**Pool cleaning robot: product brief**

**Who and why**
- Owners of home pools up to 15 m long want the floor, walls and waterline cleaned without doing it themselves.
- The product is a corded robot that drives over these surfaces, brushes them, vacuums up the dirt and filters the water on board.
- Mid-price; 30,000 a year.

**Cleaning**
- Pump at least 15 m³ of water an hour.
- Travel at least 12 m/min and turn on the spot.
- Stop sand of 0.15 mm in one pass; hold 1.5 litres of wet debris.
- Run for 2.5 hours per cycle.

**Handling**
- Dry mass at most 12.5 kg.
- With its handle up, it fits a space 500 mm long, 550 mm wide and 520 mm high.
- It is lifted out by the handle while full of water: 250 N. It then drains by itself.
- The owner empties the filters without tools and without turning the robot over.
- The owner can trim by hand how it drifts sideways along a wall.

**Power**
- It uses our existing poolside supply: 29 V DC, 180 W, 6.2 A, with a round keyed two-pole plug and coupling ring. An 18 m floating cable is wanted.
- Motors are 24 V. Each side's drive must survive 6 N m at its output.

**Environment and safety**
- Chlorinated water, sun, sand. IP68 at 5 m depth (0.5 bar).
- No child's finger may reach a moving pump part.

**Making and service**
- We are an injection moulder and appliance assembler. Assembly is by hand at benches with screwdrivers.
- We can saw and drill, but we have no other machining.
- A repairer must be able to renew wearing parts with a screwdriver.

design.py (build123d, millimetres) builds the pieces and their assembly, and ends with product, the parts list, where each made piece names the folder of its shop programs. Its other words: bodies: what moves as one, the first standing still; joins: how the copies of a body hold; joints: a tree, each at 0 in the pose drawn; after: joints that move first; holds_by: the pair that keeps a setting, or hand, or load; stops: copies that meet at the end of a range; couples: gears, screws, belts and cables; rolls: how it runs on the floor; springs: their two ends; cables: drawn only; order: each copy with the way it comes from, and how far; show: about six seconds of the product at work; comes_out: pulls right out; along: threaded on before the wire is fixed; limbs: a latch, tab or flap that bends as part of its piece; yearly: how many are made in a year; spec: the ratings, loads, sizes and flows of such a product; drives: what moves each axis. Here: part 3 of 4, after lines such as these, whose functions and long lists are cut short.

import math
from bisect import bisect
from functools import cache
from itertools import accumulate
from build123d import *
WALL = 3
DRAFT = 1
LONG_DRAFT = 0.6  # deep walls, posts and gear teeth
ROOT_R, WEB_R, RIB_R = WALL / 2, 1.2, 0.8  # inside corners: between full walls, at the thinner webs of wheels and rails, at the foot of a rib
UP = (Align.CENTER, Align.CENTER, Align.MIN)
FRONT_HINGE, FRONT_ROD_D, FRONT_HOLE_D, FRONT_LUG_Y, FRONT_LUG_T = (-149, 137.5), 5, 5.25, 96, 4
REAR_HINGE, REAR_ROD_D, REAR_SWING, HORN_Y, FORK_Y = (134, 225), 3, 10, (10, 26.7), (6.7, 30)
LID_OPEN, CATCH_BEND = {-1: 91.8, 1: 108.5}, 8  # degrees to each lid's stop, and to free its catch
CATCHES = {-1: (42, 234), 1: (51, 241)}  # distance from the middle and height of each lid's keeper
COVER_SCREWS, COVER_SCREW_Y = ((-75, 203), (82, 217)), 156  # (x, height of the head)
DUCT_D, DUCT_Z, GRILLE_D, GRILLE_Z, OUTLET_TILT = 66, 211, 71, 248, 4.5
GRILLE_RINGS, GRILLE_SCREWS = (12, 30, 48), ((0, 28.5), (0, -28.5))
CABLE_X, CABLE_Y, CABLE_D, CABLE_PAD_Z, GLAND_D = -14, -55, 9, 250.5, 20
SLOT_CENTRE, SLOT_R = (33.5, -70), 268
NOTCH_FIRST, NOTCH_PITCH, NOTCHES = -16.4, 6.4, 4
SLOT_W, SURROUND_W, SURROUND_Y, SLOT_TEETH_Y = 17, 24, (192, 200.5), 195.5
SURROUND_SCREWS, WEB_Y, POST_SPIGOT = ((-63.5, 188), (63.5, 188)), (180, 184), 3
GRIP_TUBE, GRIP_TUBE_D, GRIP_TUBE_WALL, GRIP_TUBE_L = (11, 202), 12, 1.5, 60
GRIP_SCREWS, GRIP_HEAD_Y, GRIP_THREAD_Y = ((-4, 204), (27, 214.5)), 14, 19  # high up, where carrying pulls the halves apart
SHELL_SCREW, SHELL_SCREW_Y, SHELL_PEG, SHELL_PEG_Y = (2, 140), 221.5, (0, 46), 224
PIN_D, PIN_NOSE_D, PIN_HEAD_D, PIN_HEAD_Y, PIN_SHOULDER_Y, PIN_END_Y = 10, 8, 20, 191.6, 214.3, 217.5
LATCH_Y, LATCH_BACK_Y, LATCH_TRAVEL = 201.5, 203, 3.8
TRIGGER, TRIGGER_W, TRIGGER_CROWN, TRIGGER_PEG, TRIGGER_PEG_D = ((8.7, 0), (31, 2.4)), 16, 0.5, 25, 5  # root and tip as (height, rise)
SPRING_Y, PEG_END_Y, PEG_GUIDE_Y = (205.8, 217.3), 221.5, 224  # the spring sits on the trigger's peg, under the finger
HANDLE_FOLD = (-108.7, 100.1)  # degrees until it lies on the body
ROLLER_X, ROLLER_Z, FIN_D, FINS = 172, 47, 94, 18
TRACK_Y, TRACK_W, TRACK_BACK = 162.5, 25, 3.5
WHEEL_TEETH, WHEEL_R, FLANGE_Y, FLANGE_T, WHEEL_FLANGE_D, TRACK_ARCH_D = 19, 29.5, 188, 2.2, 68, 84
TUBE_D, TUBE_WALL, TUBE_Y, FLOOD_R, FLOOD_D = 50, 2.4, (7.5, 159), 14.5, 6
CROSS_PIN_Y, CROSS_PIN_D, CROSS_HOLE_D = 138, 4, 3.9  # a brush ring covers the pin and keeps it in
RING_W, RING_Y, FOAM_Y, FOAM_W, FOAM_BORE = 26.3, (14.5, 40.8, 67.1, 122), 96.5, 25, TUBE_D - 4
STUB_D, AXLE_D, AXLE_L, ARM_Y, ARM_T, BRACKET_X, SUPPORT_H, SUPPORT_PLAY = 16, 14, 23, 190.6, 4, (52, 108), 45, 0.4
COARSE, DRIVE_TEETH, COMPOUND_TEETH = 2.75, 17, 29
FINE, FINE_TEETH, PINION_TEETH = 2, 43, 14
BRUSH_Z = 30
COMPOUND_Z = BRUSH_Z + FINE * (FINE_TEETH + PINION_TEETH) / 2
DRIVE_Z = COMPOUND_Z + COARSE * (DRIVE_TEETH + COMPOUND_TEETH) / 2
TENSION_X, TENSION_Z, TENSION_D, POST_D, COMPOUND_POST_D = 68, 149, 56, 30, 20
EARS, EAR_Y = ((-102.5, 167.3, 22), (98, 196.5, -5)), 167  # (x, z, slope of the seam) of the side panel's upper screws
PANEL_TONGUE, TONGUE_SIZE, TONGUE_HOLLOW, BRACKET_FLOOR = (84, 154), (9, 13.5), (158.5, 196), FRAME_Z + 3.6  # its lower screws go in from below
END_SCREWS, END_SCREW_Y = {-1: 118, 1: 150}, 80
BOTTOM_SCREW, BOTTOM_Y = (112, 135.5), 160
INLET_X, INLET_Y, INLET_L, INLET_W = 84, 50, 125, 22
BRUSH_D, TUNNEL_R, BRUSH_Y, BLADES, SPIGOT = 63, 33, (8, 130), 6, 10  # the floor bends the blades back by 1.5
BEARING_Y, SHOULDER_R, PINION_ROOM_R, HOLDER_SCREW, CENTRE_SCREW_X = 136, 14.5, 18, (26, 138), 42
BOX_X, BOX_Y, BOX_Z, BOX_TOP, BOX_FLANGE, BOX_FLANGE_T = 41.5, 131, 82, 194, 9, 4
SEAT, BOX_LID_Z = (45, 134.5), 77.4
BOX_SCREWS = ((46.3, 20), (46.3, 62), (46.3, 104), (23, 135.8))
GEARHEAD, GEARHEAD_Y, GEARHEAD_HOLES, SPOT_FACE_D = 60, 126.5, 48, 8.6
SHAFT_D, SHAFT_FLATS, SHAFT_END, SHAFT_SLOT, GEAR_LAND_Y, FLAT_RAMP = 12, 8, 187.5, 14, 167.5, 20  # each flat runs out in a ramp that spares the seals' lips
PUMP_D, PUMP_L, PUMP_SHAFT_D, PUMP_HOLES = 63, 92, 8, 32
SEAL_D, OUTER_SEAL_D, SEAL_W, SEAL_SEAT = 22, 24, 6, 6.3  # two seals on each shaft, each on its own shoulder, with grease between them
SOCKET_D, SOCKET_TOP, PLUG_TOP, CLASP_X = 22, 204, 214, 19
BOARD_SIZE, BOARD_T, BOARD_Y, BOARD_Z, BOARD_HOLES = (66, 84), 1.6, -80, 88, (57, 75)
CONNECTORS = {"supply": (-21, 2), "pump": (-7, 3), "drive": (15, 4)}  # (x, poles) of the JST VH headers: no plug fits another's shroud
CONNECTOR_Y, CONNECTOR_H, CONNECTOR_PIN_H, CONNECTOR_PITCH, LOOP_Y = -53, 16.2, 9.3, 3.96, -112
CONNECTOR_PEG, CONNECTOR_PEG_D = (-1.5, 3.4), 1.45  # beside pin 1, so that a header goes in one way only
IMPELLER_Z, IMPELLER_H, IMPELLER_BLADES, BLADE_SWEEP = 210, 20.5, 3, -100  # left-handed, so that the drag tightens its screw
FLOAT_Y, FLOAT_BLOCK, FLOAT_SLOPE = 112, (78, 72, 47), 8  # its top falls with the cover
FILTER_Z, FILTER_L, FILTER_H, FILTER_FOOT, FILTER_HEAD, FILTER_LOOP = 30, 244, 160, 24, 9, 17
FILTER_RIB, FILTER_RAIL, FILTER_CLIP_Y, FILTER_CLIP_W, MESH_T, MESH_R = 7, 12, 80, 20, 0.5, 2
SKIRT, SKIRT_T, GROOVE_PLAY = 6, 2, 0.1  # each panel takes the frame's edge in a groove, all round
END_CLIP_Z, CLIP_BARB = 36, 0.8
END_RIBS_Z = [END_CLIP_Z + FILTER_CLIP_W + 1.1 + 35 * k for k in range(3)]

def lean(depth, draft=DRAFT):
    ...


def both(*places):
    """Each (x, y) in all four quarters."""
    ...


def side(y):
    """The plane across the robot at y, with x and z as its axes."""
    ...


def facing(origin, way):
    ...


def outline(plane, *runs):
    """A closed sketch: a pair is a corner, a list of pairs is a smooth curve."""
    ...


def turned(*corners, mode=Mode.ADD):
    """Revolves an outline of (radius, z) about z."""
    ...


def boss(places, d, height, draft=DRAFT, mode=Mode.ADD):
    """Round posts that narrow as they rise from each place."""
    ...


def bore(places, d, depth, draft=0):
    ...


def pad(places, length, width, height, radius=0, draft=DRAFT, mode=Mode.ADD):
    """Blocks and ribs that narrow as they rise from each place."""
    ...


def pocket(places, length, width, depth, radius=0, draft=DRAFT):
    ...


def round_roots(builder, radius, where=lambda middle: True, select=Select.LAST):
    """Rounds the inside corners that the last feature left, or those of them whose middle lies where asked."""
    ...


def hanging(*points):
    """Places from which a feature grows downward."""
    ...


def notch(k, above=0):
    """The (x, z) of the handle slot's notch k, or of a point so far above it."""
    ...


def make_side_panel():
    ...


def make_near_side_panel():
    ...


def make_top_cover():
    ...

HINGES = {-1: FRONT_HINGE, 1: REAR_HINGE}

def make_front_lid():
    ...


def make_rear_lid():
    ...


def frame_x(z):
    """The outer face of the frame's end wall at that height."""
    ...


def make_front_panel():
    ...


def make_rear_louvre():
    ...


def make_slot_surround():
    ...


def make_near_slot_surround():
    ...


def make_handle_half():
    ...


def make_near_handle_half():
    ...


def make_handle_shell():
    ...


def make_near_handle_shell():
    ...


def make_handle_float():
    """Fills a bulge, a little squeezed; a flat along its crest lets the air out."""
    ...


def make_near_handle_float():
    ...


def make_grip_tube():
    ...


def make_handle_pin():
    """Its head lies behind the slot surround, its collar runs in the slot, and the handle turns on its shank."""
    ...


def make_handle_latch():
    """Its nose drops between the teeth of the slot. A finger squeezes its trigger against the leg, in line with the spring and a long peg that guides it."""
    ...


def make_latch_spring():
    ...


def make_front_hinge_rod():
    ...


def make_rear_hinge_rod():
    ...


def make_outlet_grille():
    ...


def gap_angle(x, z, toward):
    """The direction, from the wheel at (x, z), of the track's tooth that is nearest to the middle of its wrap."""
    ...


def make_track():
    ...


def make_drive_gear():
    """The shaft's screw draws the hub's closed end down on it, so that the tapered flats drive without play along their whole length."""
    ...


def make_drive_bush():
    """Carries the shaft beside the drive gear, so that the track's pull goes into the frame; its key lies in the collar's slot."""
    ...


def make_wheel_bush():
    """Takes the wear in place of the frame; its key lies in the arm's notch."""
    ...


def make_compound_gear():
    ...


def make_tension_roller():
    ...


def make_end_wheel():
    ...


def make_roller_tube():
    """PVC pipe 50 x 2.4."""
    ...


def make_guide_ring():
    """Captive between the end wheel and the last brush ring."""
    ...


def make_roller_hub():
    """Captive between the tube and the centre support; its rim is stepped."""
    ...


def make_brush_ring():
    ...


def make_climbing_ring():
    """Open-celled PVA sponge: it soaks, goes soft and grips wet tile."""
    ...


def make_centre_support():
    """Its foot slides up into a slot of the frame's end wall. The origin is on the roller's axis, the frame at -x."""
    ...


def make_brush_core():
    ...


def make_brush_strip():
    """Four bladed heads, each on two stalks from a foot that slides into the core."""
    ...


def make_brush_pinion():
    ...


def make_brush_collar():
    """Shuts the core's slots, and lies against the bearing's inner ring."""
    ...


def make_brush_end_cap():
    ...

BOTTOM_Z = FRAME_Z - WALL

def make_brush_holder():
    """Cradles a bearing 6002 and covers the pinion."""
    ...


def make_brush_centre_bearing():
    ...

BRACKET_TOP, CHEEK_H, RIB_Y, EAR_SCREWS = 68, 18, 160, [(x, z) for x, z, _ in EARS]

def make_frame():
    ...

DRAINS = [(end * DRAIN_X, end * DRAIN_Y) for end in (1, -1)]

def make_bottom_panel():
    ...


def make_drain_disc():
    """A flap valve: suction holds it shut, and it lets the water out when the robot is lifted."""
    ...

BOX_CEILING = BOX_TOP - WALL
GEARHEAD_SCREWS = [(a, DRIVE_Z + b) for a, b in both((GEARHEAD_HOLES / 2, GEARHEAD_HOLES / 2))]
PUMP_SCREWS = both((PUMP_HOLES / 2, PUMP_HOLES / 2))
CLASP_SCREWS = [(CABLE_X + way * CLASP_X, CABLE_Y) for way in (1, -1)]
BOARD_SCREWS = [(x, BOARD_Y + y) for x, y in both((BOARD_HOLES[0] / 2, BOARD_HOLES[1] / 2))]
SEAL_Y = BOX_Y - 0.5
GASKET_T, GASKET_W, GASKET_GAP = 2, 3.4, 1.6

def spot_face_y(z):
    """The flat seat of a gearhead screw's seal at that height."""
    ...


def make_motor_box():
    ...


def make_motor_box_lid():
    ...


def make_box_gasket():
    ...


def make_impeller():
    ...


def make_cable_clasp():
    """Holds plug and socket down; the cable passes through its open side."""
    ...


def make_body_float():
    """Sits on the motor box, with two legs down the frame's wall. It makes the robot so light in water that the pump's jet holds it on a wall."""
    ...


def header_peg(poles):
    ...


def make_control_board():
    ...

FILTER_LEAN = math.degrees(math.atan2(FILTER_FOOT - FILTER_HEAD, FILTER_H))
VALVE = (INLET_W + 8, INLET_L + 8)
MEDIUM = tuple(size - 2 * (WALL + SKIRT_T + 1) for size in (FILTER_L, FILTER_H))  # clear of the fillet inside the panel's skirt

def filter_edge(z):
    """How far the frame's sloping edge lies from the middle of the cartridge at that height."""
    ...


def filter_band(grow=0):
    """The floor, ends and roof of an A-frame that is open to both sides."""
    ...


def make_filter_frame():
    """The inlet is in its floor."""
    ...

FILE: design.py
def filter_layer(inside, x0, x1, draft=DRAFT, mode=Mode.ADD):
    """A block between two planes parallel to the frame's edge; its outline lies so far inside the frame's and narrows from x0 to x1."""
    sections = []
    for x, depth in ((x0, inside), (x1, inside + lean(x1 - x0, draft))):
        corners = [(filter_edge(z) + x, way * (FILTER_L / 2 - depth), z) for way in (1, -1) for z in (depth, FILTER_H - depth)[::way]]
        sections.append(Face(Wire.make_polygon(corners)))
    loft(sections, ruled=True, mode=mode)


def make_filter_panel():
    """Drawn in its place on the frame. Its groove takes the frame's edge all round, so that no water passes the medium."""
    window = (FILTER_L - 2 * FILTER_RAIL, FILTER_H - 2 * FILTER_RAIL)
    slant = math.degrees(math.atan2(window[1], window[0]))
    with BuildPart() as panel:
        middle = Plane((FILTER_HEAD - 1, 0, FILTER_H / 2), x_dir=(0, 1, 0), z_dir=(1, 0, 0)).location
        for angle, length in ((0, window[0]), (90, window[1]), (slant, math.hypot(*window)), (-slant, math.hypot(*window))):
            pad([middle * Rot(0, 0, angle)], length + 4, 2.8, FILTER_FOOT, draft=LONG_DRAFT)
        filter_layer(FILTER_RAIL - 1, 0, FILTER_RIB, mode=Mode.INTERSECT)
        with BuildPart() as rails:  # a channel outside, two skirts inside
            filter_layer(-SKIRT_T, 0, FILTER_RIB)
            filter_layer(-SKIRT_T, 0, -SKIRT, LONG_DRAFT)
            filter_layer(0, 2.5, FILTER_RIB, -DRAFT, Mode.SUBTRACT)
            filter_layer(FILTER_RAIL - 2, 0, FILTER_RIB)
            round_roots(rails, WEB_R, lambda p: abs(p.X - filter_edge(p.Z) - 2.5) < 0.1, Select.ALL)
            filter_layer(FILTER_RAIL, 0, FILTER_RIB, -DRAFT, Mode.SUBTRACT)
            filter_layer(WALL + SKIRT_T, 0, -SKIRT, -LONG_DRAFT, Mode.SUBTRACT)
            round_roots(rails, RIB_R)
            add(filter_band(GROOVE_PLAY), mode=Mode.SUBTRACT)
            with BuildPart(mode=Mode.SUBTRACT):  # the groove's lead-in
                filter_layer(-0.7, -SKIRT, 2 - SKIRT, 25)
                filter_layer(WALL + 0.7, -SKIRT, 2 - SKIRT, -25, Mode.SUBTRACT)
        stops = [Plane((filter_edge(END_RIBS_Z[0]) + 2, way * (FILTER_L + SKIRT_T - FILTER_RAIL) / 2, END_RIBS_Z[0]), x_dir=(0, 1, 0), z_dir=(1, 0, 0)) for way in (1, -1)]
        pad(stops, FILTER_RAIL + SKIRT_T - 1, 2, FILTER_RIB, draft=LONG_DRAFT)  # a rib across each side rail keeps the end clip from riding up the slope
    return panel.part


def make_filter_mesh():
    with BuildPart() as mesh:
        with BuildSketch():
            RectangleRounded(*MEDIUM, MESH_R)
        extrude(amount=MESH_T)
    return mesh.part


def make_pleated_medium():
    pleats, depth = 30, 4
    crests = [(MEDIUM[0] * (k / (2 * pleats) - 0.5), -depth * (k % 2)) for k in range(2 * pleats + 1)]
    with BuildPart() as medium:
        extrude(outline(Plane.XZ, *[(x, z + 0.5) for x, z in crests], *[(x, z - 0.3) for x, z in crests[::-1]]), MEDIUM[1] / 2, both=True)
        pad([(0, way * (MEDIUM[1] / 2 - 1.5), -depth - 0.3) for way in (1, -1)], MEDIUM[0], 3, depth + 0.8, draft=0)  # the pleats' ends are potted
    return medium.part


def make_filter_clip():
    """Spans the top of a cartridge and hooks under the rail of both panels."""
    top, hook = SKIRT_T, -FILTER_RAIL - 0.15
    face = lambda z: filter_edge(FILTER_H + z) + FILTER_RIB + 0.1
    half = [(face(top), top), (face(hook), hook), (face(hook) - CLIP_BARB, hook), (face(hook) - CLIP_BARB, hook - 0.8), (face(hook) + 1, hook - 3.5), (face(hook) + 2, hook - 3.5), (face(top) + 1.8, top + 2)]
    with BuildPart() as clip:
        for way in (1, -1):
            extrude(outline(Plane.XZ, *half, *[(-x, z) for x, z in half[::-1]]), FILTER_CLIP_W / 2, dir=(0, way, 0), taper=LONG_DRAFT)
    return clip.part


def make_filter_end_clip():
    """Spans an end of a cartridge and holds the side rails of both panels on the frame."""
    sections = []
    for z in (END_CLIP_Z, END_CLIP_Z + FILTER_CLIP_W):
        draft, face = lean(z - END_CLIP_Z, LONG_DRAFT), filter_edge(z) + FILTER_RIB + 0.05
        back, hook = FILTER_L / 2 + SKIRT_T + 0.25 - draft, FILTER_L / 2 - FILTER_RAIL - 0.15 + draft
        half = [(face, back), (face, hook), (face - CLIP_BARB, hook), (face - CLIP_BARB, hook - 0.8), (face + 1, hook - 3.5), (face + 2, hook - 3.5), (face + 2.2, back + 2.2)]
        sections.append(outline(Plane.XY.offset(z), *half, *[(-x, y) for x, y in half[::-1]]))
    with BuildPart() as clip:
        loft(sections, ruled=True)
    return clip.part


def make_inlet_valve():
    """A limp duckbill: the flow opens it, and it keeps the dirt in when the pump stops."""
    with BuildPart() as valve:
        pad(hanging((0, 0, 0)), VALVE[0] + 4, VALVE[1] + 4, 1.5, 7, 0)
        pad([(0, 0, WALL + 0.05)], VALVE[0] + 1.6, VALVE[1] + 1.6, 3, 5.8, 15)  # a bead that buttons it into the floor
        for shrink, mode in ((0, Mode.ADD), (3, Mode.SUBTRACT)):
            rows = ((-1.5, VALVE[0], 5), (9, VALVE[0], 5), (52, 4.2, 2))
            for z, width, r in rows:
                with BuildSketch(Plane.XY.offset(z)):
                    RectangleRounded(width + 0.2 - shrink, VALVE[1] + 0.2 - shrink, r - shrink / 2)
            loft(ruled=True, mode=mode)
    return valve.part

# Bought parts

GEARHEAD_L, DRIVE_CAN_D, DRIVE_CAN_L, TERMINAL_Y = 30, 52, 60, 50
PUMP_TERMINAL_Z, PUMP_SHAFT_END = 116, IMPELLER_Z + IMPELLER_H - 1.5
RELIEF_H = 42


def make_gear_motor():
    rear = GEARHEAD_Y - GEARHEAD_L - DRIVE_CAN_L
    with BuildPart() as motor:
        pad(hanging((0, 0, GEARHEAD_Y)), GEARHEAD, GEARHEAD, 12, 6, 0)
        turned((0, rear), (9, rear), (9, rear + 3), (DRIVE_CAN_D / 2 - 2, rear + 3), (DRIVE_CAN_D / 2, rear + 5), (DRIVE_CAN_D / 2, rear + DRIVE_CAN_L), (GEARHEAD / 2 - 2, rear + DRIVE_CAN_L),
               (GEARHEAD / 2 - 1, GEARHEAD_Y - 12), (9, GEARHEAD_Y - 12), (9, GEARHEAD_Y + 3), (0, GEARHEAD_Y + 3))
        with Locations((DRIVE_CAN_D / 2 + 2, 0, TERMINAL_Y)):
            Box(8, 10, 12)
        bore(hanging(*[(*spot, GEARHEAD_Y) for spot in both((GEARHEAD_HOLES / 2, GEARHEAD_HOLES / 2))]), 4, 10)
        bore(hanging((0, 0, GEARHEAD_Y + 3)), SHAFT_D + 0.04, 25)
    return motor.part


def shaft_flat(plane, flat, r, start, end, taper=0):
    """Cuts a flat that runs out in a ramp."""
    root = flat + math.copysign(lean(end - start, taper), flat)
    extrude(outline(plane, (flat, end), (root, start), (r, start - lean(r - root, 90 - FLAT_RAMP)), (r, end)), abs(r), both=True, mode=Mode.SUBTRACT)


def make_gear_motor_shaft():
    with BuildPart() as shaft:
        boss([(0, 0, GEARHEAD_Y - 22)], SHAFT_D, SHAFT_END - GEARHEAD_Y + 22, 0)
        chamfer(shaft.edges().sort_by(Axis.Z)[-1], 0.6)
        for way in (1, -1):
            shaft_flat(Plane.YZ, way * SHAFT_FLATS / 2, way * SHAFT_D / 2, GEAR_LAND_Y, SHAFT_END, LONG_DRAFT)
        bore(hanging((0, 0, SHAFT_END)), 5, 14)
    return shaft.part


def make_pump_motor():
    foot, r = BOX_CEILING - PUMP_L, PUMP_D / 2
    with BuildPart() as motor:
        turned((0, foot - 4), (12, foot - 4), (13, foot), (r - 2, foot), (r, foot + 2), (r, BOX_CEILING - 1), (r - 1, BOX_CEILING), (9, BOX_CEILING), (9, BOX_CEILING + 2.5), (0, BOX_CEILING + 2.5))
        with Locations((0, -r, PUMP_TERMINAL_Z)):
            Box(12, 6, 8)
        bore(hanging(*[(*spot, BOX_CEILING) for spot in PUMP_SCREWS]), 4, 10)
        bore(hanging((0, 0, BOX_CEILING + 2.5)), PUMP_SHAFT_D + 0.04, PUMP_L - 2)
        bore([(0, 0, foot + 22)], 38, 52)
    return motor.part


def make_pump_rotor():
    foot = BOX_CEILING - PUMP_L
    with BuildPart() as rotor:
        boss([(0, 0, foot + 4.5)], PUMP_SHAFT_D, PUMP_SHAFT_END - foot - 4.5, 0)
        chamfer(rotor.edges().sort_by(Axis.Z)[-1], 0.5)
        boss([(0, 0, foot + 22.2)], 37, 51.6, 0)
        shaft_flat(Plane.XZ, PUMP_SHAFT_D / 2 - 1, PUMP_SHAFT_D / 2, IMPELLER_Z - 0.5, PUMP_SHAFT_END)
        bore(hanging((0, 0, PUMP_SHAFT_END)), 4, 12)
    return rotor.part


def shaft_seal(d, outer):
    """With a short, stiff lip for pressure, and a dust lip; its open side faces the water at +z."""
    r, h, w = d / 2, (outer - d) / 2, SEAL_W
    ring = [(0.93, 0), (1, 0.1), (1, 0.9), (0.93, 1), (0.76, 1), (0.72, 0.95), (0.72, 0.28)]
    lips = [(0.3, 0.28), (0.25, 0.42), (0.3, 0.56), (0.36, 0.8), (0.3, 0.95), (0.23, 0.95), (0, 0.72), (0.2, 0.28), (0, 0.1), (0, 0.04), (0.22, 0)]
    with BuildPart() as seal:
        turned(*[(r + a * h, b * w) for a, b in ring], *[(r + a * w, b * w) for a, b in lips])
    return seal.part


def make_drive_seal():
    return shaft_seal(SHAFT_D, SEAL_D)


def make_outer_drive_seal():
    return shaft_seal(SHAFT_D, OUTER_SEAL_D)


def make_pump_seal():
    return shaft_seal(PUMP_SHAFT_D, SEAL_D)


def make_outer_pump_seal():
    return shaft_seal(PUMP_SHAFT_D, OUTER_SEAL_D)


def make_cable_socket():
    r = SOCKET_D / 2 - 0.05
    with BuildPart() as socket:
        turned((0, BOX_CEILING - 2), (7, BOX_CEILING - 2), (7, BOX_TOP + 0.2), (r, BOX_TOP + 0.2), (r, BOX_TOP + 3), (r - 1.5, BOX_TOP + 3), (r - 1.5, BOX_TOP + 5.8), (r, BOX_TOP + 5.8), (r, SOCKET_TOP),
               (r + 2.5, SOCKET_TOP), (r + 2.5, SOCKET_TOP + 2), (7, SOCKET_TOP + 2), (7, BOX_TOP + 2), (0, BOX_TOP + 2))
        boss(hanging((0, 3, BOX_CEILING - 2), (0, -3, BOX_CEILING - 2)), 2, 3, 0)
    return socket.part


def make_socket_seal():
    with BuildPart() as ring:
        Torus(10, 1)
    return ring.part


def make_cable_plug():
    """It passes through the gland's nut and the hole in the cover."""
    with BuildPart() as plug:
        turned((0, BOX_TOP + 2.2), (6.95, BOX_TOP + 2.2), (6.95, SOCKET_TOP + 2), (9, SOCKET_TOP + 2), (9, PLUG_TOP - 0.5), (8.5, PLUG_TOP), (0, PLUG_TOP))
    return plug.part


def make_strain_relief():
    ribs = [corner for k in range(5) for corner in ((10 - 0.6 * k, 9 + 6.6 * k), (8 - 0.45 * k, 9.6 + 6.6 * k), (8 - 0.45 * k, 11.4 + 6.6 * k), (9.7 - 0.6 * k, 12 + 6.6 * k))]
    with BuildPart() as relief:
        turned((CABLE_D / 2, -13), (GLAND_D / 2, -13), (GLAND_D / 2, 0), (GLAND_D / 2 + 3.3, 0), (GLAND_D / 2 + 3.3, 4), (10, 7), *ribs, (7, RELIEF_H), (CABLE_D / 2, RELIEF_H))
    return relief.part


def make_relief_nut():
    with BuildPart() as nut:
        with BuildSketch():
            RegularPolygon(13, 6, major_radius=False)
            Circle(GLAND_D / 2, mode=Mode.SUBTRACT)
        extrude(amount=-6)
    return nut.part


def header(role):
    """A shrouded header, soldered to the board."""
    poles = CONNECTORS[role][1]
    with BuildPart() as shroud:
        pad([(0, -0.95, 0)], poles * CONNECTOR_PITCH + 1.9, 8.5, 9.7, draft=0)
        pocket([(0, -1.1, 3.2)], poles * CONNECTOR_PITCH + 0.1, 6.5, 6.5, draft=0)
        extrude(outline(Plane.YZ, (3.3, 7.5), (3.9, 7.5), (3.9, 8), (3.3, 9.7)), 2, both=True)  # catch for the plug's latch
        boss([(*header_peg(poles), -2)], CONNECTOR_PEG_D - 0.15, 4, 0)
        pad([Pos(0, 0, -3.7) * place for place in GridLocations(CONNECTOR_PITCH, 0, poles, 1)], 1.14, 1.14, CONNECTOR_PIN_H + 3.7, draft=0)
    return shroud.part


def lead_plug(role):
    """A latching plug, crimped to its wires."""
    poles = CONNECTORS[role][1]
    with BuildPart() as plug:
        pad([(0, -1.1, 3.2)], poles * CONNECTOR_PITCH - 0.1, 6.3, CONNECTOR_H - 3.2, draft=0)
        pocket([Pos(0, 0, 3.2) * place for place in GridLocations(CONNECTOR_PITCH, 0, poles, 1)], 1.14, 1.14, 7, draft=0)
        pocket([Pos(0, 0, CONNECTOR_PIN_H) * place for place in GridLocations(CONNECTOR_PITCH, 0, poles, 1)], 2.8, 2.8, CONNECTOR_H, draft=0)  # each wire runs down to its contact
        extrude(outline(Plane.YZ, (2, 15.5), (2, 14), (4, 14), (4, 7.45), (3.4, 7.45), (3.4, 7), (4.2, 5.5), (5, 5.5), (5, 15.5)), 2, both=True)
    return plug.part


def make_board_connector():
    return header("supply")


def make_pump_connector():
    return header("pump")


def make_drive_connector():
    return header("drive")


def make_inlet_lead_plug():
    return lead_plug("supply")


def make_pump_lead_plug():
    return lead_plug("pump")


def make_drive_lead_plug():
    return lead_plug("drive")


def make_desiccant_bag():
    with BuildPart() as bag:
        Box(49.6, 69.6, 16, align=UP)
        fillet(bag.edges(), 6)
    return bag.part


def make_bearing_inner_ring():
    with BuildPart() as ring:
        turned((7.5, 0), (10.2, 0), (10.2, 9), (7.5, 9))
    return ring.part


def make_bearing_outer_ring():
    with BuildPart() as ring:
        turned((10.25, 0.3), (13.5, 0.3), (13.5, 0), (16, 0), (16, 9), (13.5, 9), (13.5, 8.7), (10.25, 8.7))
    return ring.part


def make_cross_pin():
    with BuildPart() as pin:
        Cylinder(CROSS_PIN_D / 2, TUBE_D, align=UP)
        chamfer(pin.edges().filter_by(GeomType.CIRCLE), 0.4)
    return pin.part


def pan_head(d, across_head, high):
    turned((0, 0), (across_head / 2, 0), (across_head / 2, 0.55 * high), (0.31 * across_head, high), (0, high))
    for size in ((0.9 * d, 0.2 * d), (0.2 * d, 0.9 * d)):
        pocket(hanging((0, 0, high)), *size, 0.5 * high, draft=0)


def tapping_screw(d, length):
    with BuildPart() as screw:
        turned((0, 0), (d / 2, 0), (d / 2, 0.8 * d - length), (0.1 * d, -length), (0, -length))
        pan_head(d, 1.9 * d, 0.83 * d)
    return screw.part


def machine_screw(d, length, head, high):
    with BuildPart() as screw:
        turned((0, 0), (d / 2, 0), (d / 2, 0.12 * d - length), (0.38 * d, -length), (0, -length))
        pan_head(d, head, high)
    return screw.part


def washer(bore_d, d, thick):
    with BuildPart() as ring:
        turned((bore_d / 2, 0), (d / 2, 0), (d / 2, thick), (bore_d / 2, thick))
    return ring.part


def spring_washer(bore_d, d, thick):
    """To DIN 127 B, pressed flat."""
    with BuildPart() as ring:
        add(washer(bore_d, d, thick))
        with Locations(Location((d / 2, 0, thick / 2), (30, 0, 0))):
            Box(d / 2, 0.3, 4 * thick, mode=Mode.SUBTRACT)
    return ring.part


def make_swivel():
    with BuildPart() as swivel:
        turned((0, 0), (7, 0), (8, 12), (12, 14), (12, 24), (16, 27), (16, 104), (17, 104), (17, 112), (8, 114), (7, 124), (0, 124))
    return swivel.part


def make_supply_plug():
    with BuildPart() as plug:
        turned((0, 0), (7, 0), (8, 8), (12, 12), (12, 40), (14, 42), (14, 58), (10, 58), (10, 68), (8, 68), (8, 60), (0, 60))
    return plug.part


# Places

SIDES = {"near": -1, "far": 1}
ENDS = {"front": -1, "rear": 1}


def axle(x, z, way, angle=0):
    """For a piece that turns at (x, z) on that side, with its x at that angle from the robot's."""
    return Plane((x, 0, z), x_dir=(1, 0, 0), z_dir=(0, way, 0)).location * Rot(0, 0, -way * angle)


def driven_in(point, way):
    """For a screw whose head bears at that point and whose tip goes that way."""
    return facing(point, -Vector(way)).location


DRIVE_ANGLE = gap_angle(0, DRIVE_Z, 90) + 180 / DRIVE_TEETH
COMPOUND_ANGLE = 90 - (DRIVE_ANGLE + 90) * DRIVE_TEETH / COMPOUND_TEETH + 180 / COMPOUND_TEETH
PINION_ANGLE = 90 - (COMPOUND_ANGLE + 90) * FINE_TEETH / PINION_TEETH + 180 / PINION_TEETH
DRIVES = [axle(0, DRIVE_Z, way, DRIVE_ANGLE) for way in SIDES.values()]
MOTORS = [axle(0, DRIVE_Z, way) for way in SIDES.values()]
BRUSHES = [axle(0, BRUSH_Z, way, PINION_ANGLE) for way in SIDES.values()]
ROLLERS = [axle(end * ROLLER_X, ROLLER_Z, way, gap_angle(end * ROLLER_X, ROLLER_Z, 90 - 90 * end)) for end in ENDS.values() for way in SIDES.values()]
CARTRIDGES = [Pos(end * INLET_X, 0, FILTER_Z) * Rot(0, 0, 90 - 90 * end) for end in ENDS.values()]
FILTER_SIDES = [place * Rot(0, 0, turn) for place in CARTRIDGES for turn in (0, 180)]
FILTER_MEDIA = [place * Pos(filter_edge(FILTER_H / 2), 0, FILTER_H / 2) * Rot(0, -FILTER_LEAN, 0) * Plane.YZ.location * Pos(0, 0, -MESH_T) for place in FILTER_SIDES]
HEADERS = [Pos(x, CONNECTOR_Y, BOARD_Z + BOARD_T) for x, _ in CONNECTORS.values()]

FEET = [Vector(notch(k)[0], way * SURROUND_Y[1], notch(k)[1]) for k, way in ((1, -1), (2, 1))]
HANDLE_AXIS = (FEET[1] - FEET[0]).normalized()
HANDLE = Plane((FEET[0] + FEET[1]) / 2, x_dir=HANDLE_AXIS.cross(Vector(0, 0, 1)), z_dir=HANDLE_AXIS.cross(Vector(0, 0, 1)).cross(HANDLE_AXIS)).location
PINS = [HANDLE * axle(0, 0, way, 90) for way in SIDES.values()]
PEGS = [place * Pos(TRIGGER_PEG, 0) for place in PINS]
SWIVEL_AT, SUPPLY_PLUG_AT = (-60, 300, 17), (150, 262, 14)

CASE_SCREWS = [
    *[driven_in((end * (frame_x(z) - WALL), way * END_SCREW_Y, z), (end, 0, 0)) for end, z in END_SCREWS.items() for way in SIDES.values()],
    *[driven_in((*spot, BOTTOM_Z), (0, 0, 1)) for spot in both(BOTTOM_SCREW)],
    *[driven_in((*spot, BOTTOM_Z - WALL), (0, 0, 1)) for spot in ((CENTRE_SCREW_X, 0), (-CENTRE_SCREW_X, 0), *both(HOLDER_SCREW))],
    *[driven_in((x, way * COVER_SCREW_Y, z), (0, 0, -1)) for x, z in COVER_SCREWS for way in SIDES.values()],
]
PANEL_SCREWS = [place for way in SIDES.values() for place in (*[driven_in((x, way * (EAR_Y + WALL), z), (0, -way, 0)) for x, z in EAR_SCREWS],
                                                              *[driven_in((end * PANEL_TONGUE[0], way * PANEL_TONGUE[1], BOTTOM_Z), (0, 0, 1)) for end in ENDS.values()])]
GEARHEAD_SEATS = [driven_in((x, way * spot_face_y(z), z), (0, -way, 0)) for way in SIDES.values() for x, z in GEARHEAD_SCREWS]
MOTOR_SEATS = [*GEARHEAD_SEATS, *[Pos(*spot, BOX_TOP) for spot in PUMP_SCREWS]]

if __name__ == "__main__":
    frame, bottom_panel, drain_disc = make_frame(), make_bottom_panel(), make_drain_disc()
    track, drive_gear, compound_gear, tension_roller = make_track(), make_drive_gear(), make_compound_gear(), make_tension_roller()
    end_wheel, roller_tube, guide_ring, roller_hub, cross_pin = make_end_wheel(), make_roller_tube(), make_guide_ring(), make_roller_hub(), make_cross_pin()
    brush_ring, climbing_ring, centre_support = make_brush_ring(), make_climbing_ring(), make_centre_support()
    brush_core, brush_strip, brush_pinion, brush_end_cap, brush_holder = make_brush_core(), make_brush_strip(), make_brush_pinion(), make_brush_end_cap(), make_brush_holder()
    brush_collar, inner_ring, outer_ring = make_brush_collar(), make_bearing_inner_ring(), make_bearing_outer_ring()
    gear_motor, gear_motor_shaft, drive_seal, outer_drive_seal, body_float = make_gear_motor(), make_gear_motor_shaft(), make_drive_seal(), make_outer_drive_seal(), make_body_float()
    drive_bush, wheel_bush = make_drive_bush(), make_wheel_bush()
    filter_frame, filter_panel, filter_mesh, pleated_medium = make_filter_frame(), make_filter_panel(), make_filter_mesh(), make_pleated_medium()
    filter_clip, filter_end_clip, inlet_valve = make_filter_clip(), make_filter_end_clip(), make_inlet_valve()
    handle_pin, handle_latch, latch_spring = make_handle_pin(), make_handle_latch(), make_latch_spring()
    screw, panel_screw, seat_screw, grip_screw = (tapping_screw(4.2, length) for length in (16, 19, 22, 32))
    small_screw, box_screw, board_screw = tapping_screw(3.5, 13), tapping_screw(3.5, 16), tapping_screw(2.9, 9.5)
    motor_screw, gear_screw = machine_screw(4, 12, 8, 3.1), machine_screw(5, 16, 9.5, 3.7)
    sealing_washer, impeller_washer, pin_washer, gear_washer = washer(4.5, 7, 1), washer(4.3, 9, 0.8), washer(4.3, 12, 1), washer(5.3, 15, 1.2)
    impeller_lock, gear_lock = spring_washer(4.1, 7.6, 0.9), spring_washer(5.1, 9.2, 1.2)
    assembly = Compound(children=[
        Location() * frame,  # Frame-1
        Location() * bottom_panel,  # Bottom panel-1
        *[Pos(*spot, BOTTOM_Z) * drain_disc for spot in DRAINS],  # Drain disc
        Location() * make_near_side_panel(),  # Near side panel-1
        Location() * make_side_panel(),  # Far side panel-1
        Location() * make_front_panel(),  # Front panel-1
        Location() * make_rear_louvre(),  # Rear louvre-1
        Location() * make_top_cover(),  # Top cover-1
        Pos(0, 0, GRILLE_Z) * make_outlet_grille(),  # Outlet grille-1
        Location() * make_front_lid(),  # Front lid-1
        Location() * make_rear_lid(),  # Rear lid-1
        axle(*FRONT_HINGE, 1) * make_front_hinge_rod(),  # Front hinge rod-1
        axle(*REAR_HINGE, 1) * make_rear_hinge_rod(),  # Rear hinge rod-1
        Location() * make_near_slot_surround(),  # Near slot surround-1
        Location() * make_slot_surround(),  # Far slot surround-1
        HANDLE * make_near_handle_half(),  # Near handle half-1
        HANDLE * make_handle_half(),  # Far handle half-1
        HANDLE * make_near_handle_shell(),  # Near handle shell-1
        HANDLE * make_handle_shell(),  # Far handle shell-1
        HANDLE * make_near_handle_float(),  # Near handle float-1
        HANDLE * make_handle_float(),  # Far handle float-1
        HANDLE * axle(*GRIP_TUBE, 1) * make_grip_tube(),  # Grip tube-1
        *[place * handle_pin for place in PINS],  # Handle pin
        *[place * handle_latch for place in PINS],  # Handle latch
        *[place * Pos(0, 0, SPRING_Y[0]) * latch_spring for place in PEGS],  # Latch spring
        *[side(way * (TRACK_Y + TRACK_W / 2)).location * track for way in SIDES.values()],  # Track
        *[place * drive_gear for place in DRIVES],  # Drive gear
        *[axle(0, DRIVE_Z, way, 90) * drive_bush for way in SIDES.values()],  # Drive bush
        *[axle(0, COMPOUND_Z, way, COMPOUND_ANGLE) * compound_gear for way in SIDES.values()],  # Compound gear
        *[axle(end * TENSION_X, TENSION_Z, way) * tension_roller for end in ENDS.values() for way in SIDES.values()],  # Tension roller
        *[place * end_wheel for place in ROLLERS],  # End wheel
        *[axle(end * ROLLER_X, ROLLER_Z, way, -90) * wheel_bush for end in ENDS.values() for way in SIDES.values()],  # Wheel bush
        *[place * roller_tube for place in ROLLERS],  # Roller tube
        *[place * Pos(-TUBE_D / 2, 0, CROSS_PIN_Y) * Rot(0, 90, 0) * cross_pin for place in ROLLERS],  # Cross pin
        *[place * guide_ring for place in ROLLERS],  # Guide ring
        *[place * roller_hub for place in ROLLERS],  # Roller hub
        *[place * Pos(0, 0, y) * brush_ring for place in ROLLERS for y in RING_Y],  # Brush ring
        *[place * Pos(0, 0, FOAM_Y) * climbing_ring for place in ROLLERS],  # Climbing ring
        *[Pos(end * ROLLER_X, 0, ROLLER_Z) * Rot(0, 0, 90 - 90 * end) * centre_support for end in ENDS.values()],  # Centre support
        *[place * brush_core for place in BRUSHES],  # Brush core
        *[place * Rot(0, 0, 360 * k / BLADES) * brush_strip for place in BRUSHES for k in range(BLADES)],  # Brush strip
        *[place * brush_pinion for place in BRUSHES],  # Brush pinion
        *[place * brush_collar for place in BRUSHES],  # Brush collar
        *[place * brush_end_cap for place in BRUSHES],  # Brush end cap
        *[place * Pos(0, 0, BEARING_Y) * inner_ring for place in BRUSHES],  # Bearing inner ring
        *[place * Pos(0, 0, BEARING_Y) * outer_ring for place in BRUSHES],  # Bearing outer ring
        *[Rot(0, 0, 90 - 90 * way) * brush_holder for way in SIDES.values()],  # Brush holder
        Location() * make_brush_centre_bearing(),  # Brush centre bearing-1
        Location() * make_motor_box(),  # Motor box-1
        Location() * make_motor_box_lid(),  # Motor box lid-1
        Pos(0, 0, BOX_Z - GASKET_GAP) * make_box_gasket(),  # Box gasket-1
        *[place * gear_motor for place in MOTORS],  # Gear motor
        *[place * gear_motor_shaft for place in DRIVES],  # Gear motor shaft
        *[place * Pos(0, 0, SEAL_Y) * drive_seal for place in MOTORS],  # Drive seal
        *[place * Pos(0, 0, SEAL_Y + SEAL_SEAT) * outer_drive_seal for place in MOTORS],  # Outer drive seal
        Location() * make_pump_motor(),  # Pump motor-1
        Location() * make_pump_rotor(),  # Pump rotor-1
        Pos(0, 0, BOX_TOP) * make_pump_seal(),  # Pump seal-1
        Pos(0, 0, BOX_TOP + SEAL_SEAT) * make_outer_pump_seal(),  # Outer pump seal-1
        Pos(0, 0, IMPELLER_Z) * make_impeller(),  # Impeller-1
        Pos(0, BOARD_Y, BOARD_Z) * make_control_board(),  # Control board-1
        HEADERS[0] * make_board_connector(),  # Board connector-1
        HEADERS[1] * make_pump_connector(),  # Pump connector-1
        HEADERS[2] * make_drive_connector(),  # Drive connector-1
        HEADERS[0] * make_inlet_lead_plug(),  # Inlet lead plug-1
        HEADERS[1] * make_pump_lead_plug(),  # Pump lead plug-1
        HEADERS[2] * make_drive_lead_plug(),  # Drive lead plug-1
        Pos(0, -BOARD_Y, BOX_Z - GASKET_GAP) * make_desiccant_bag(),  # Desiccant bag-1
        Pos(CABLE_X, CABLE_Y) * make_cable_socket(),  # Cable socket-1
        Pos(CABLE_X, CABLE_Y, BOX_TOP + 4.4) * make_socket_seal(),  # Socket seal-1
        Pos(CABLE_X, CABLE_Y) * make_cable_plug(),  # Cable plug-1
        Pos(CABLE_X, CABLE_Y, PLUG_TOP) * make_cable_clasp(),  # Cable clasp-1
        Pos(CABLE_X, CABLE_Y, CABLE_PAD_Z) * make_strain_relief(),  # Strain relief-1
        Pos(CABLE_X, CABLE_Y, CABLE_PAD_Z - WALL) * make_relief_nut(),  # Relief nut-1
        Pos(SWIVEL_AT) * Rot(0, 90, 0) * make_swivel(),  # Swivel-1
        Pos(SUPPLY_PLUG_AT) * Rot(0, -90, 0) * make_supply_plug(),  # Supply plug-1
        *[Rot(0, 0, 90 - 90 * way) * Pos(0, FLOAT_Y, BOX_TOP) * body_float for way in SIDES.values()],  # Body float
        *[place * filter_frame for place in CARTRIDGES],  # Filter frame
        *[place * Pos(0, -INLET_Y) * inlet_valve for place in CARTRIDGES],  # Inlet valve
        *[place * filter_panel for place in FILTER_SIDES],  # Filter panel
        *[place * filter_mesh for place in FILTER_MEDIA[:2]],  # Filter mesh
        *[place * pleated_medium for place in FILTER_MEDIA[2:]],  # Pleated medium
        *[place * Pos(0, way * FILTER_CLIP_Y, FILTER_H) * filter_clip for place in CARTRIDGES for way in (1, -1)],  # Filter clip
        *[place * filter_end_clip for place in FILTER_SIDES],  # Filter end clip
        *[place * screw for place in CASE_SCREWS],  # Screw
        *[HANDLE * axle(*spot, way) * Pos(0, 0, GRIP_HEAD_Y) * grip_screw for spot, way in zip(GRIP_SCREWS, SIDES.values())],  # Grip screw
        *[Pos(*spot, BOX_Z + BOX_FLANGE_T) * seat_screw for spot in both(SEAT)],  # Seat screw
        *[driven_in((x, way * WEB_Y[1], z), (0, -way, 0)) * panel_screw for way in SIDES.values() for x, z in SURROUND_SCREWS],  # Surround screw
        *[place * panel_screw for place in PANEL_SCREWS],  # Side panel screw
        *[driven_in((*spot, GRILLE_Z - WALL), (0, 0, 1)) * board_screw for spot in GRILLE_SCREWS],  # Grille screw
        *[driven_in((*spot, BOX_LID_Z), (0, 0, 1)) * box_screw for spot in both(*BOX_SCREWS)],  # Box screw
        *[Pos(*spot, PLUG_TOP + WALL) * small_screw for spot in CLASP_SCREWS],  # Clasp screw
        *[place * Pos(0, 0, PIN_END_Y) * pin_washer for place in PINS],  # Pin washer
        *[place * Pos(0, 0, PIN_END_Y + 1) * small_screw for place in PINS],  # Pin screw
        *[HANDLE * driven_in((SHELL_SCREW[0], way * SHELL_SCREW_Y, SHELL_SCREW[1]), (0, way, 0)) * small_screw for way in SIDES.values()],  # Shell screw
        *[Pos(*spot, BOARD_Z + BOARD_T) * board_screw for spot in BOARD_SCREWS],  # Board screw
        *[place * sealing_washer for place in MOTOR_SEATS],  # Sealing washer
        *[place * Pos(0, 0, 1) * motor_screw for place in MOTOR_SEATS],  # Motor screw
        Pos(0, 0, IMPELLER_Z + IMPELLER_H + 1) * impeller_washer,  # Impeller washer-1
        Pos(0, 0, IMPELLER_Z + IMPELLER_H + 1.8) * impeller_lock,  # Impeller lock washer-1
        Pos(0, 0, IMPELLER_Z + IMPELLER_H + 2.7) * motor_screw,  # Impeller screw-1
        *[place * Pos(0, 0, FLANGE_Y + FLANGE_T) * gear_washer for place in DRIVES],  # Gear washer
        *[place * Pos(0, 0, FLANGE_Y + FLANGE_T + 1.2) * gear_lock for place in DRIVES],  # Gear lock washer
        *[place * Pos(0, 0, FLANGE_Y + FLANGE_T + 2.4) * gear_screw for place in DRIVES],  # Gear screw
    ])

YEARLY = 30000
GREY, LIGHT_GREY, BLUE, WHITE, BLACK = "#9a9da2 plastic", "#a9abae plastic", "#48a2f2 plastic", "#eeeeea plastic", "black plastic"
MADE = {
    ("ASA", GREY): ("Near side panel", "Far side panel", "Front panel", "Front lid", "Rear lid", "Near slot surround", "Far slot surround", "Near handle half", "Far handle half"),
    ("ASA", BLUE): ("Top cover", "Rear louvre", "Outlet grille", "Near handle shell", "Far handle shell"),
    ("ABS", "#2f78b8 plastic"): ("Frame",),
    ("ABS", WHITE): ("Bottom panel", "Filter panel", "Cable clasp", "Brush end cap"),
    ("acetal (POM)", WHITE): ("Drive gear", "Drive bush", "Compound gear", "Tension roller", "Guide ring", "Roller hub", "Brush pinion", "Brush collar", "Brush holder", "Brush centre bearing", "Filter clip", "Filter end clip"),
    ("acetal (POM)", LIGHT_GREY): ("End wheel", "Handle pin"),
    ("ASA", "#55585c plastic"): ("Centre support",),
    ("PA6", "#55585c plastic"): ("Handle latch", "Wheel bush"),
    ("PA6-GF30", "#e6dcb0 plastic"): ("Impeller",),
    ("PBT-GF30", BLACK): ("Motor box", "Motor box lid"),
    ("PP", WHITE): ("Filter frame",),
    ("PVC", LIGHT_GREY): ("Roller tube", "Brush core"),
    ("TPU", LIGHT_GREY): ("Track",),
    ("TPE", LIGHT_GREY): ("Brush ring", "Brush strip"),
    ("foam", "#f2f2ee plastic"): ("Near handle float", "Far handle float", "Body float"),  # closed cells, 60 kg/m3 at most
    ("foam", "#f4f1e6 plastic"): ("Climbing ring",),  # PVA sponge, open cells
    ("rubber EPDM", "black rubber"): ("Drain disc", "Inlet valve"),
    ("rubber NBR", "black rubber"): ("Box gasket",),
    ("fabric", WHITE): ("Filter mesh",),
    ("stainless steel 316", "stainless steel"): ("Front hinge rod", "Rear hinge rod", "Grip tube", "Latch spring"),
    ("FR4", "green"): ("Control board",),
}
STAINLESS_SCREWS = {
    "TAPPING 4.2x16": ("Screw",), "TAPPING 4.2x19": ("Surround screw", "Side panel screw"), "TAPPING 4.2x22": ("Seat screw",), "TAPPING 4.2x32": ("Grip screw",),
    "TAPPING 3.5x16": ("Box screw",), "TAPPING 3.5x13": ("Clasp screw", "Pin screw", "Shell screw"), "TAPPING 2.9x9.5": ("Board screw", "Grille screw"),
    "ISO7045 M4x12": ("Motor screw", "Impeller screw"), "ISO7045 M5x16": ("Gear screw",), "ISO2338 4x50": ("Cross pin",), "ISO7089 M4": ("Impeller washer",),
}
GEAR_MOTOR = "brushed gear motor 24 V 30 W, 52 mm can, spur gearbox 55:1, 55 rpm, 3 N m, with thermal cut-out"
PUMP_MOTOR = "brushed DC motor 63 mm, 24 V 90 W, 2800 rpm, 0.3 N m, with thermal cut-out"
PRESSURE_SEAL = "type BABSL for pressure (5 bar at 3000 rpm), nbr, stainless spring"


def tapped(d, pitch, z, depth, *spots):
    return [{"male": False, "d": d, "pitch": pitch, "from": [*spot, z], "to": [*spot, z - depth]} for spot in spots]


def bought(name, material, finish, grams, **more):
    return {"bought": name, "material": material, "finish": finish, "grams": grams, **more}


def copies(name, *numbers):
    return [f"{name}-{k}" for k in numbers]


def run(name, first, count):
    return copies(name, *range(first, first + count))


def hinge(name, at, axis=(0, 1, 0), **more):
    return {"name": name, "type": "hinge", "on": "frame", "moves": name, "at": list(at), "axis": list(axis), **more}


def put(pieces, way=None, travel=40, **more):
    step = {"put": [pieces] if isinstance(pieces, str) else pieces, **more}
    return {**step, "from": list(way), "travel": travel} if way else step


def group(name, *steps):
    return {"group": name, "steps": list(steps)}


def cord(d, finish, *points):
    return {"d": d, "finish": finish, "through": [["frame", list(at), list(way)] for at, way in points]}


ABOVE, BELOW = (0, 0, 1), (0, 0, -1)
HANDS = [(k, name, way) for k, (name, way) in enumerate(SIDES.items(), 1)]
CORNERS = [(k, f"{name} {at}", way, end) for k, (at, end, name, way) in enumerate(((*e, *s) for e in ENDS.items() for s in SIDES.items()), 1)]
LIDS = [(k, name, end) for k, (name, end) in enumerate(ENDS.items(), 1)]
MEDIA = copies("Filter mesh", 1, 2) + copies("Pleated medium", 1, 2)
HEADER_NAMES, PLUG_NAMES = ("Board connector", "Pump connector", "Drive connector"), ("Inlet lead plug", "Pump lead plug", "Drive lead plug")
WIRE_Z = BOARD_Z + BOARD_T


def roller_half(k, way):
    inward, rings = (0, -way, 0), run("Brush ring", 4 * k - 3, 4)
    return group(f"roller half {k}", put(f"End wheel-{k}"), put(f"Roller tube-{k}", inward), put(f"Cross pin-{k}", Plane(ROLLERS[k - 1]).x_dir, 55),
                 *[put(ring, inward, 160) for ring in (f"Guide ring-{k}", rings[3], f"Climbing ring-{k}", *rings[2::-1])], put(f"Roller hub-{k}", inward),
                 put(f"Wheel bush-{k}", (0, way, 0)))


def brush_half(k, way):
    inward = (0, -way, 0)
    return group(f"brush half {k}", put(f"Brush pinion-{k}"), put([f"Bearing inner ring-{k}", f"Bearing outer ring-{k}"], inward), put(f"Brush collar-{k}", inward), put(f"Brush core-{k}", inward),
                 put(run("Brush strip", BLADES * (k - 1) + 1, BLADES), inward, 130), put(f"Brush end cap-{k}", inward))

def cartridge(k):
    sides = (2 * k - 1, 2 * k)
    return [*[group(f"filter side {j}", put(f"Filter panel-{j}"), put(MEDIA[j - 1], -Plane(FILTER_SIDES[j - 1]).x_dir, 15)) for j in sides],
            group(f"cartridge {k}", put(f"Filter frame-{k}"), put(f"Inlet valve-{k}", BELOW, 60),
                  *[put(f"@filter side {j}", Plane(FILTER_SIDES[j - 1]).x_dir, 25) for j in sides],
                  put(copies("Filter clip", *sides), ABOVE, 25), *[put(f"Filter end clip-{j}", Plane(FILTER_SIDES[j - 1]).y_dir, 25) for j in sides])]


def handle_side(k, name, way):
    out, title = HANDLE_AXIS * way, name.title()
    return [put(f"Handle latch-{k}", out), put(f"Latch spring-{k}", out), put(f"{title} handle half-1", out, 60), put(f"Pin washer-{k}", out), put(f"Pin screw-{k}", out)]


def handle_closing(k, name, way):
    out, title = HANDLE_AXIS * way, name.title()
    return [put(f"Grip screw-{k}", out, 250), put(f"{title} handle float-1", out, 150), put(f"{title} handle shell-1", out, 50), put(f"Shell screw-{k}", -out, 20)]


def leads(poles, lanes, z, *points):
    """The red and the black wire from two pins of a plug. They lie in a loop over the board, out along one lane and back along the other,
    so that the lid can lie beside the box while it is plugged up. Each further point is (place, direction, offset of the red wire)."""
    (out, back), stacked = lanes, (0, 0, 1)
    start = [((sum(poles) / 2, CONNECTOR_Y, WIRE_Z + height), ABOVE, ((poles[0] - poles[1]) / 2, 0, 0)) for height in (CONNECTOR_PIN_H, CONNECTOR_H)]
    loop = [((out, CONNECTOR_Y - 14, z), (0, -1, 0), stacked), ((out, LOOP_Y + 7, z), (0, -1, 0), stacked), (((out + back) / 2, LOOP_Y, z), (back - out, 0, 0), stacked),
            ((back, LOOP_Y + 7, z), (0, 1, 0), stacked), ((back, CONNECTOR_Y - 16, z), (0, 1, 0), stacked)]
    return [cord(1.8, f"{colour} plastic", *[(Vector(at) + Vector(aside) * sign, way) for at, way, aside in (*start, *loop, *points)]) for colour, sign in (("red", 1), ("black", -1))]


def pins(role, *numbers):
    x, poles = CONNECTORS[role]
    return [x + (number - (poles + 1) / 2) * CONNECTOR_PITCH for number in numbers]


product = {
    "name": "Tracked pool cleaning robot",
    "yearly": YEARLY,
    "pieces": {
        **{name: {"folder": name.lower().replace(" ", "_"), "material": material, "finish": finish} for (material, finish), names in MADE.items() for name in names},
        **{name: {"bought": size, "material": "stainless steel 316", "finish": "stainless steel"} for size, names in STAINLESS_SCREWS.items() for name in names},
        "Sealing washer": bought("bonded seal M4, 4.5 x 7 x 1, stainless and nitrile", "stainless steel 316", "stainless steel", 0.2),
        "Impeller lock washer": bought("spring lock washer M4, DIN 127 B, 4.1 x 7.6 x 0.9, stainless A4", "stainless steel 316", "stainless steel", 0.2),
        "Gear lock washer": bought("spring lock washer M5, DIN 127 B, 5.1 x 9.2 x 1.2, stainless A4", "stainless steel 316", "stainless steel", 0.4),
        "Pin washer": bought("large washer ISO 7093 M4, stainless A4", "stainless steel 316", "stainless steel", 0.8),
        "Gear washer": bought("large washer ISO 7093 M5, stainless A4", "stainless steel 316", "stainless steel", 1.5),
        "Gear motor": bought(GEAR_MOTOR, "steel and aluminium", "zinc steel", 900, threads=tapped(4, 0.7, GEARHEAD_Y, 10, *both((GEARHEAD_HOLES / 2, GEARHEAD_HOLES / 2)))),
        "Gear motor shaft": bought(GEAR_MOTOR, "stainless steel 316", "stainless steel", 60, threads=tapped(5, 0.8, SHAFT_END, 14, (0, 0))),
        "Pump motor": bought(PUMP_MOTOR, "steel and ferrite", "blackened steel", 780, threads=tapped(4, 0.7, BOX_CEILING, 10, *PUMP_SCREWS)),
        "Pump rotor": bought(PUMP_MOTOR, "stainless steel 316", "stainless steel", 370, threads=tapped(4, 0.7, PUMP_SHAFT_END, 12, (0, 0))),
        "Drive seal": bought(f"rotary shaft seal 12 x 22 x 6, {PRESSURE_SEAL}", "rubber", "black rubber", 4),
        "Outer drive seal": bought(f"rotary shaft seal 12 x 24 x 6, {PRESSURE_SEAL}", "rubber", "black rubber", 5),
        "Pump seal": bought(f"rotary shaft seal 8 x 22 x 6, {PRESSURE_SEAL}", "rubber", "black rubber", 5),
        "Outer pump seal": bought(f"rotary shaft seal 8 x 24 x 6, {PRESSURE_SEAL}", "rubber", "black rubber", 6),
        "Bearing inner ring": bought("polymer ball bearing 6002, glass balls", "acetal (POM)", WHITE, 2),
        "Bearing outer ring": bought("polymer ball bearing 6002, glass balls", "acetal (POM)", WHITE, 6),
        "Cable socket": bought("watertight socket, 2 poles, 10 A, IP68", "PA6-GF30", BLACK, 9),
        "Socket seal": {"bought": "ORING 18x2"},
        "Cable plug": bought("moulded-on watertight plug, 2 poles, 10 A, IP68", "PA6-GF30", WHITE, 12),
        "Strain relief": bought("cable gland M20 with ribbed bend protection, for 9 mm cable", "PA6", BLACK, 10, threads=[{"male": True, "d": GLAND_D, "pitch": 1.5, "from": [0, 0, 0], "to": [0, 0, -13]}]),
        "Relief nut": bought("gland lock nut M20 x 1.5, polyamide", "PA6", BLACK, 3, threads=tapped(GLAND_D, 1.5, 0, 6, (0, 0))),
        "Swivel": bought("cable swivel with 2 slip rings, 10 A, IP68", "PA6", WHITE, 90),
        "Supply plug": bought("round keyed plug with coupling ring, 2 poles, 10 A, IP67", "PA6", BLACK, 35),
        **{name: bought(f"JST VH connector, shrouded header B{poles}P-VH-FB-B, {poles} poles, 10 A", "PA6", WHITE, poles / 2) for name, (_, poles) in zip(HEADER_NAMES, CONNECTORS.values())},
        **{name: bought(f"JST VH connector, plug VHR-{poles}N with crimped contacts, {poles} poles, 10 A", "PA6", WHITE, poles / 2) for name, (_, poles) in zip(PLUG_NAMES, CONNECTORS.values())},
        "Desiccant bag": bought("silica gel bag 30 g", "felt", "#c9a878 paint", 32),  # beads in a fleece sachet
        "Pleated medium": bought("pleated polyester filter medium, 50 micron", "fabric", WHITE, 14),
    },
    "bodies": {
        "frame": ["Frame-1"],
        **{f"{name} drive": [f"{piece}-{k}" for piece in ("Drive gear", "Gear motor shaft", "Gear washer", "Gear lock washer", "Gear screw")] for k, name, _ in HANDS},
        **{f"{name} compound gear": [f"Compound gear-{k}"] for k, name, _ in HANDS},
        **{f"{name} brush": [f"{piece}-{k}" for piece in ("Brush pinion", "Brush collar", "Brush core", "Brush end cap", "Bearing inner ring")] + run("Brush strip", BLADES * (k - 1) + 1, BLADES) for k, name, _ in HANDS},
        **{f"{name} roller": [f"{piece}-{k}" for piece in ("End wheel", "Roller tube", "Guide ring", "Roller hub", "Climbing ring", "Cross pin")] + run("Brush ring", 4 * k - 3, 4) for k, name, _, _ in CORNERS},
        **{f"{name} tension roller": [f"Tension roller-{k}"] for k, name, _, _ in CORNERS},
        "impeller": ["Impeller-1", "Pump rotor-1", "Impeller washer-1", "Impeller lock washer-1", "Impeller screw-1"],
        **{f"{name} lid": [f"{name.title()} lid-1", f"{name.title()} hinge rod-1"] for name in ENDS},
        **{f"{name} cartridge": [f"Filter frame-{k}", f"Inlet valve-{k}", *run("Filter panel", 2 * k - 1, 2), *run("Filter clip", 2 * k - 1, 2), *run("Filter end clip", 2 * k - 1, 2), *MEDIA[2 * k - 2:2 * k]] for k, name, _ in LIDS},
        "handle": ["Grip tube-1", *[f"{name.title()} handle {piece}-1" for name in SIDES for piece in ("half", "shell", "float")],
                   *[f"{piece}-{k}" for piece in ("Grip screw", "Shell screw", "Latch spring") for k in (1, 2)]],
        "handle feet": [f"{piece}-{k}" for piece in ("Handle pin", "Pin washer", "Pin screw") for k in (1, 2)],
        **{f"{name} latch": [f"Handle latch-{k}"] for k, name, _ in HANDS},
    },
    "joins": [
        *[[f"Drain disc-{k}", "Bottom panel-1", "snap"] for k in (1, 2)],
        *[[f"{name.title()} lid-1", f"{name.title()} hinge rod-1", "snap"] for name in ENDS],
        *[[seal, "Motor box-1", "press"] for seal in (*run("Drive seal", 1, 2), *run("Outer drive seal", 1, 2), "Pump seal-1", "Outer pump seal-1", *run("Body float", 1, 2))],
        *[[f"{name.title()} handle float-1", f"{name.title()} handle half-1", "press"] for name in SIDES],
        ["Desiccant bag-1", "Motor box lid-1", "glue"],
        *[[f"{name}-1", "Control board-1", "solder"] for name in HEADER_NAMES],
        *[[f"{plug}-1", f"{name}-1", "snap"] for plug, name in zip(PLUG_NAMES, HEADER_NAMES)],
        *[[piece, f"Roller tube-{k}", "press"] for k, *_ in CORNERS for piece in (f"Cross pin-{k}", f"Climbing ring-{k}", *run("Brush ring", 4 * k - 3, 4))],
        *[[f"Cross pin-{k}", f"End wheel-{k}", "press"] for k, *_ in CORNERS],
        *[[f"Bearing inner ring-{k}", f"Brush pinion-{k}", "press"] for k, *_ in HANDS],
        *[[f"Inlet valve-{k}", f"Filter frame-{k}", "snap"] for k in (1, 2)],
        *[[medium, f"Filter panel-{k}", "glue"] for k, medium in enumerate(MEDIA, 1)],
        *[[clip, panel, "snap"] for k in (1, 3) for clip in run("Filter clip", k, 2) + run("Filter end clip", k, 2) for panel in run("Filter panel", k, 2)],
    ],
    "joints": [
        *[hinge(f"{name} drive", (0, way * GEARHEAD_Y, DRIVE_Z)) for _, name, way in HANDS],
        *[hinge(f"{name} compound gear", (0, way * TRACK_Y, COMPOUND_Z)) for _, name, way in HANDS],
        *[hinge(f"{name} brush", (0, way * BEARING_Y, BRUSH_Z)) for _, name, way in HANDS],
        *[hinge(f"{name} roller", (end * ROLLER_X, way * ARM_Y, ROLLER_Z)) for _, name, way, end in CORNERS],
        *[hinge(f"{name} tension roller", (end * TENSION_X, way * TRACK_Y, TENSION_Z)) for _, name, way, end in CORNERS],
        hinge("impeller", (0, 0, BOX_TOP), ABOVE),
        *[hinge(f"{name} lid", (HINGES[end][0], 0, HINGES[end][1]), (0, end, 0), range=[0, LID_OPEN[end]], after={f"{name} catch": CATCH_BEND}, holds_by="hand") for _, name, end in LIDS],
        *[{"name": f"{name} cartridge", "type": "slide", "on": "frame", "moves": f"{name} cartridge", "at": [end * INLET_X, 0, FILTER_Z], "axis": ABOVE, "range": [0, 230], "comes_out": True, "holds_by": "hand",
           "after": {f"{name} catch": CATCH_BEND, f"{name} lid": LID_OPEN[end], "handle": -30 * end}} for _, name, end in LIDS],
        hinge("handle feet", (SLOT_CENTRE[0], 0, SLOT_CENTRE[1]), range=[-NOTCH_PITCH, NOTCH_PITCH], after={f"{name} latch": LATCH_TRAVEL for name in SIDES}, holds_by=["Handle latch-1", "Near slot surround-1"]),
        hinge("handle", HANDLE.position, HANDLE_AXIS, on="handle feet", range=HANDLE_FOLD, holds_by="posed"),  # in air it falls to a stop; under water its floats stand it up
        *[{"name": f"{name} latch", "type": "slide", "on": "handle", "moves": f"{name} latch", "at": FEET[k - 1], "axis": HANDLE_AXIS * way, "range": [0, LATCH_TRAVEL]} for k, name, way in HANDS],
    ],
    "stops": [
        {"joint": "front lid", "at": LID_OPEN[-1], "between": ["Front lid-1", "Front panel-1"]},
        {"joint": "rear lid", "at": LID_OPEN[1], "between": ["Rear lid-1", "Top cover-1"]},
        {"joint": "handle", "at": HANDLE_FOLD[0], "between": ["Far handle half-1", "Far side panel-1"]},
        {"joint": "handle", "at": HANDLE_FOLD[1], "between": ["Near handle half-1", "Track-1"]},
        *[{"joint": f"{name} latch", "at": LATCH_TRAVEL, "between": [f"Handle latch-{k}", f"{name.title()} handle half-1"]} for k, name, _ in HANDS],
    ],
    "limbs": [{"name": f"{name} catch", "of": f"{name.title()} lid-1", "box": [[end * CATCHES[end][0] - 4, -7, CATCHES[end][1] - 7], [end * CATCHES[end][0] + 4, 7, CATCHES[end][1] + 11]],
               "at": [end * (CATCHES[end][0] + 1.5), 0, CATCHES[end][1] + 11], "axis": [0, -end, 0], "range": [0, CATCH_BEND]} for _, name, end in LIDS],
    "springs": [{"copy": f"Latch spring-{k}", "from": [f"{name} latch", (PEGS[k - 1] * Pos(0, 0, SPRING_Y[0])).position], "to": ["handle", (PEGS[k - 1] * Pos(0, 0, SPRING_Y[1])).position]} for k, name, _ in HANDS],
    "couples": [
        *[{"follows": f"{name} roller", "drive": f"{name.split()[0]} drive", "between": [f"Drive gear-{2 - k % 2}", f"End wheel-{k}"], "belt": f"Track-{2 - k % 2}"} for k, name, _, _ in CORNERS],
        *[{"follows": f"{name} tension roller", "drive": f"{name.split()[0]} drive", "between": [f"Drive gear-{2 - k % 2}", f"Tension roller-{k}"], "belt": f"Track-{2 - k % 2}", "crossed": True} for k, name, _, _ in CORNERS],
        *[{"follows": f"{name} compound gear", "drive": f"{name} drive", "ratio": -DRIVE_TEETH / COMPOUND_TEETH, "between": [f"Compound gear-{k}", f"Drive gear-{k}"]} for k, name, _ in HANDS],
        *[{"follows": f"{name} brush", "drive": f"{name} compound gear", "ratio": -FINE_TEETH / PINION_TEETH, "between": [f"Brush pinion-{k}", f"Compound gear-{k}"]} for k, name, _ in HANDS],
    ],
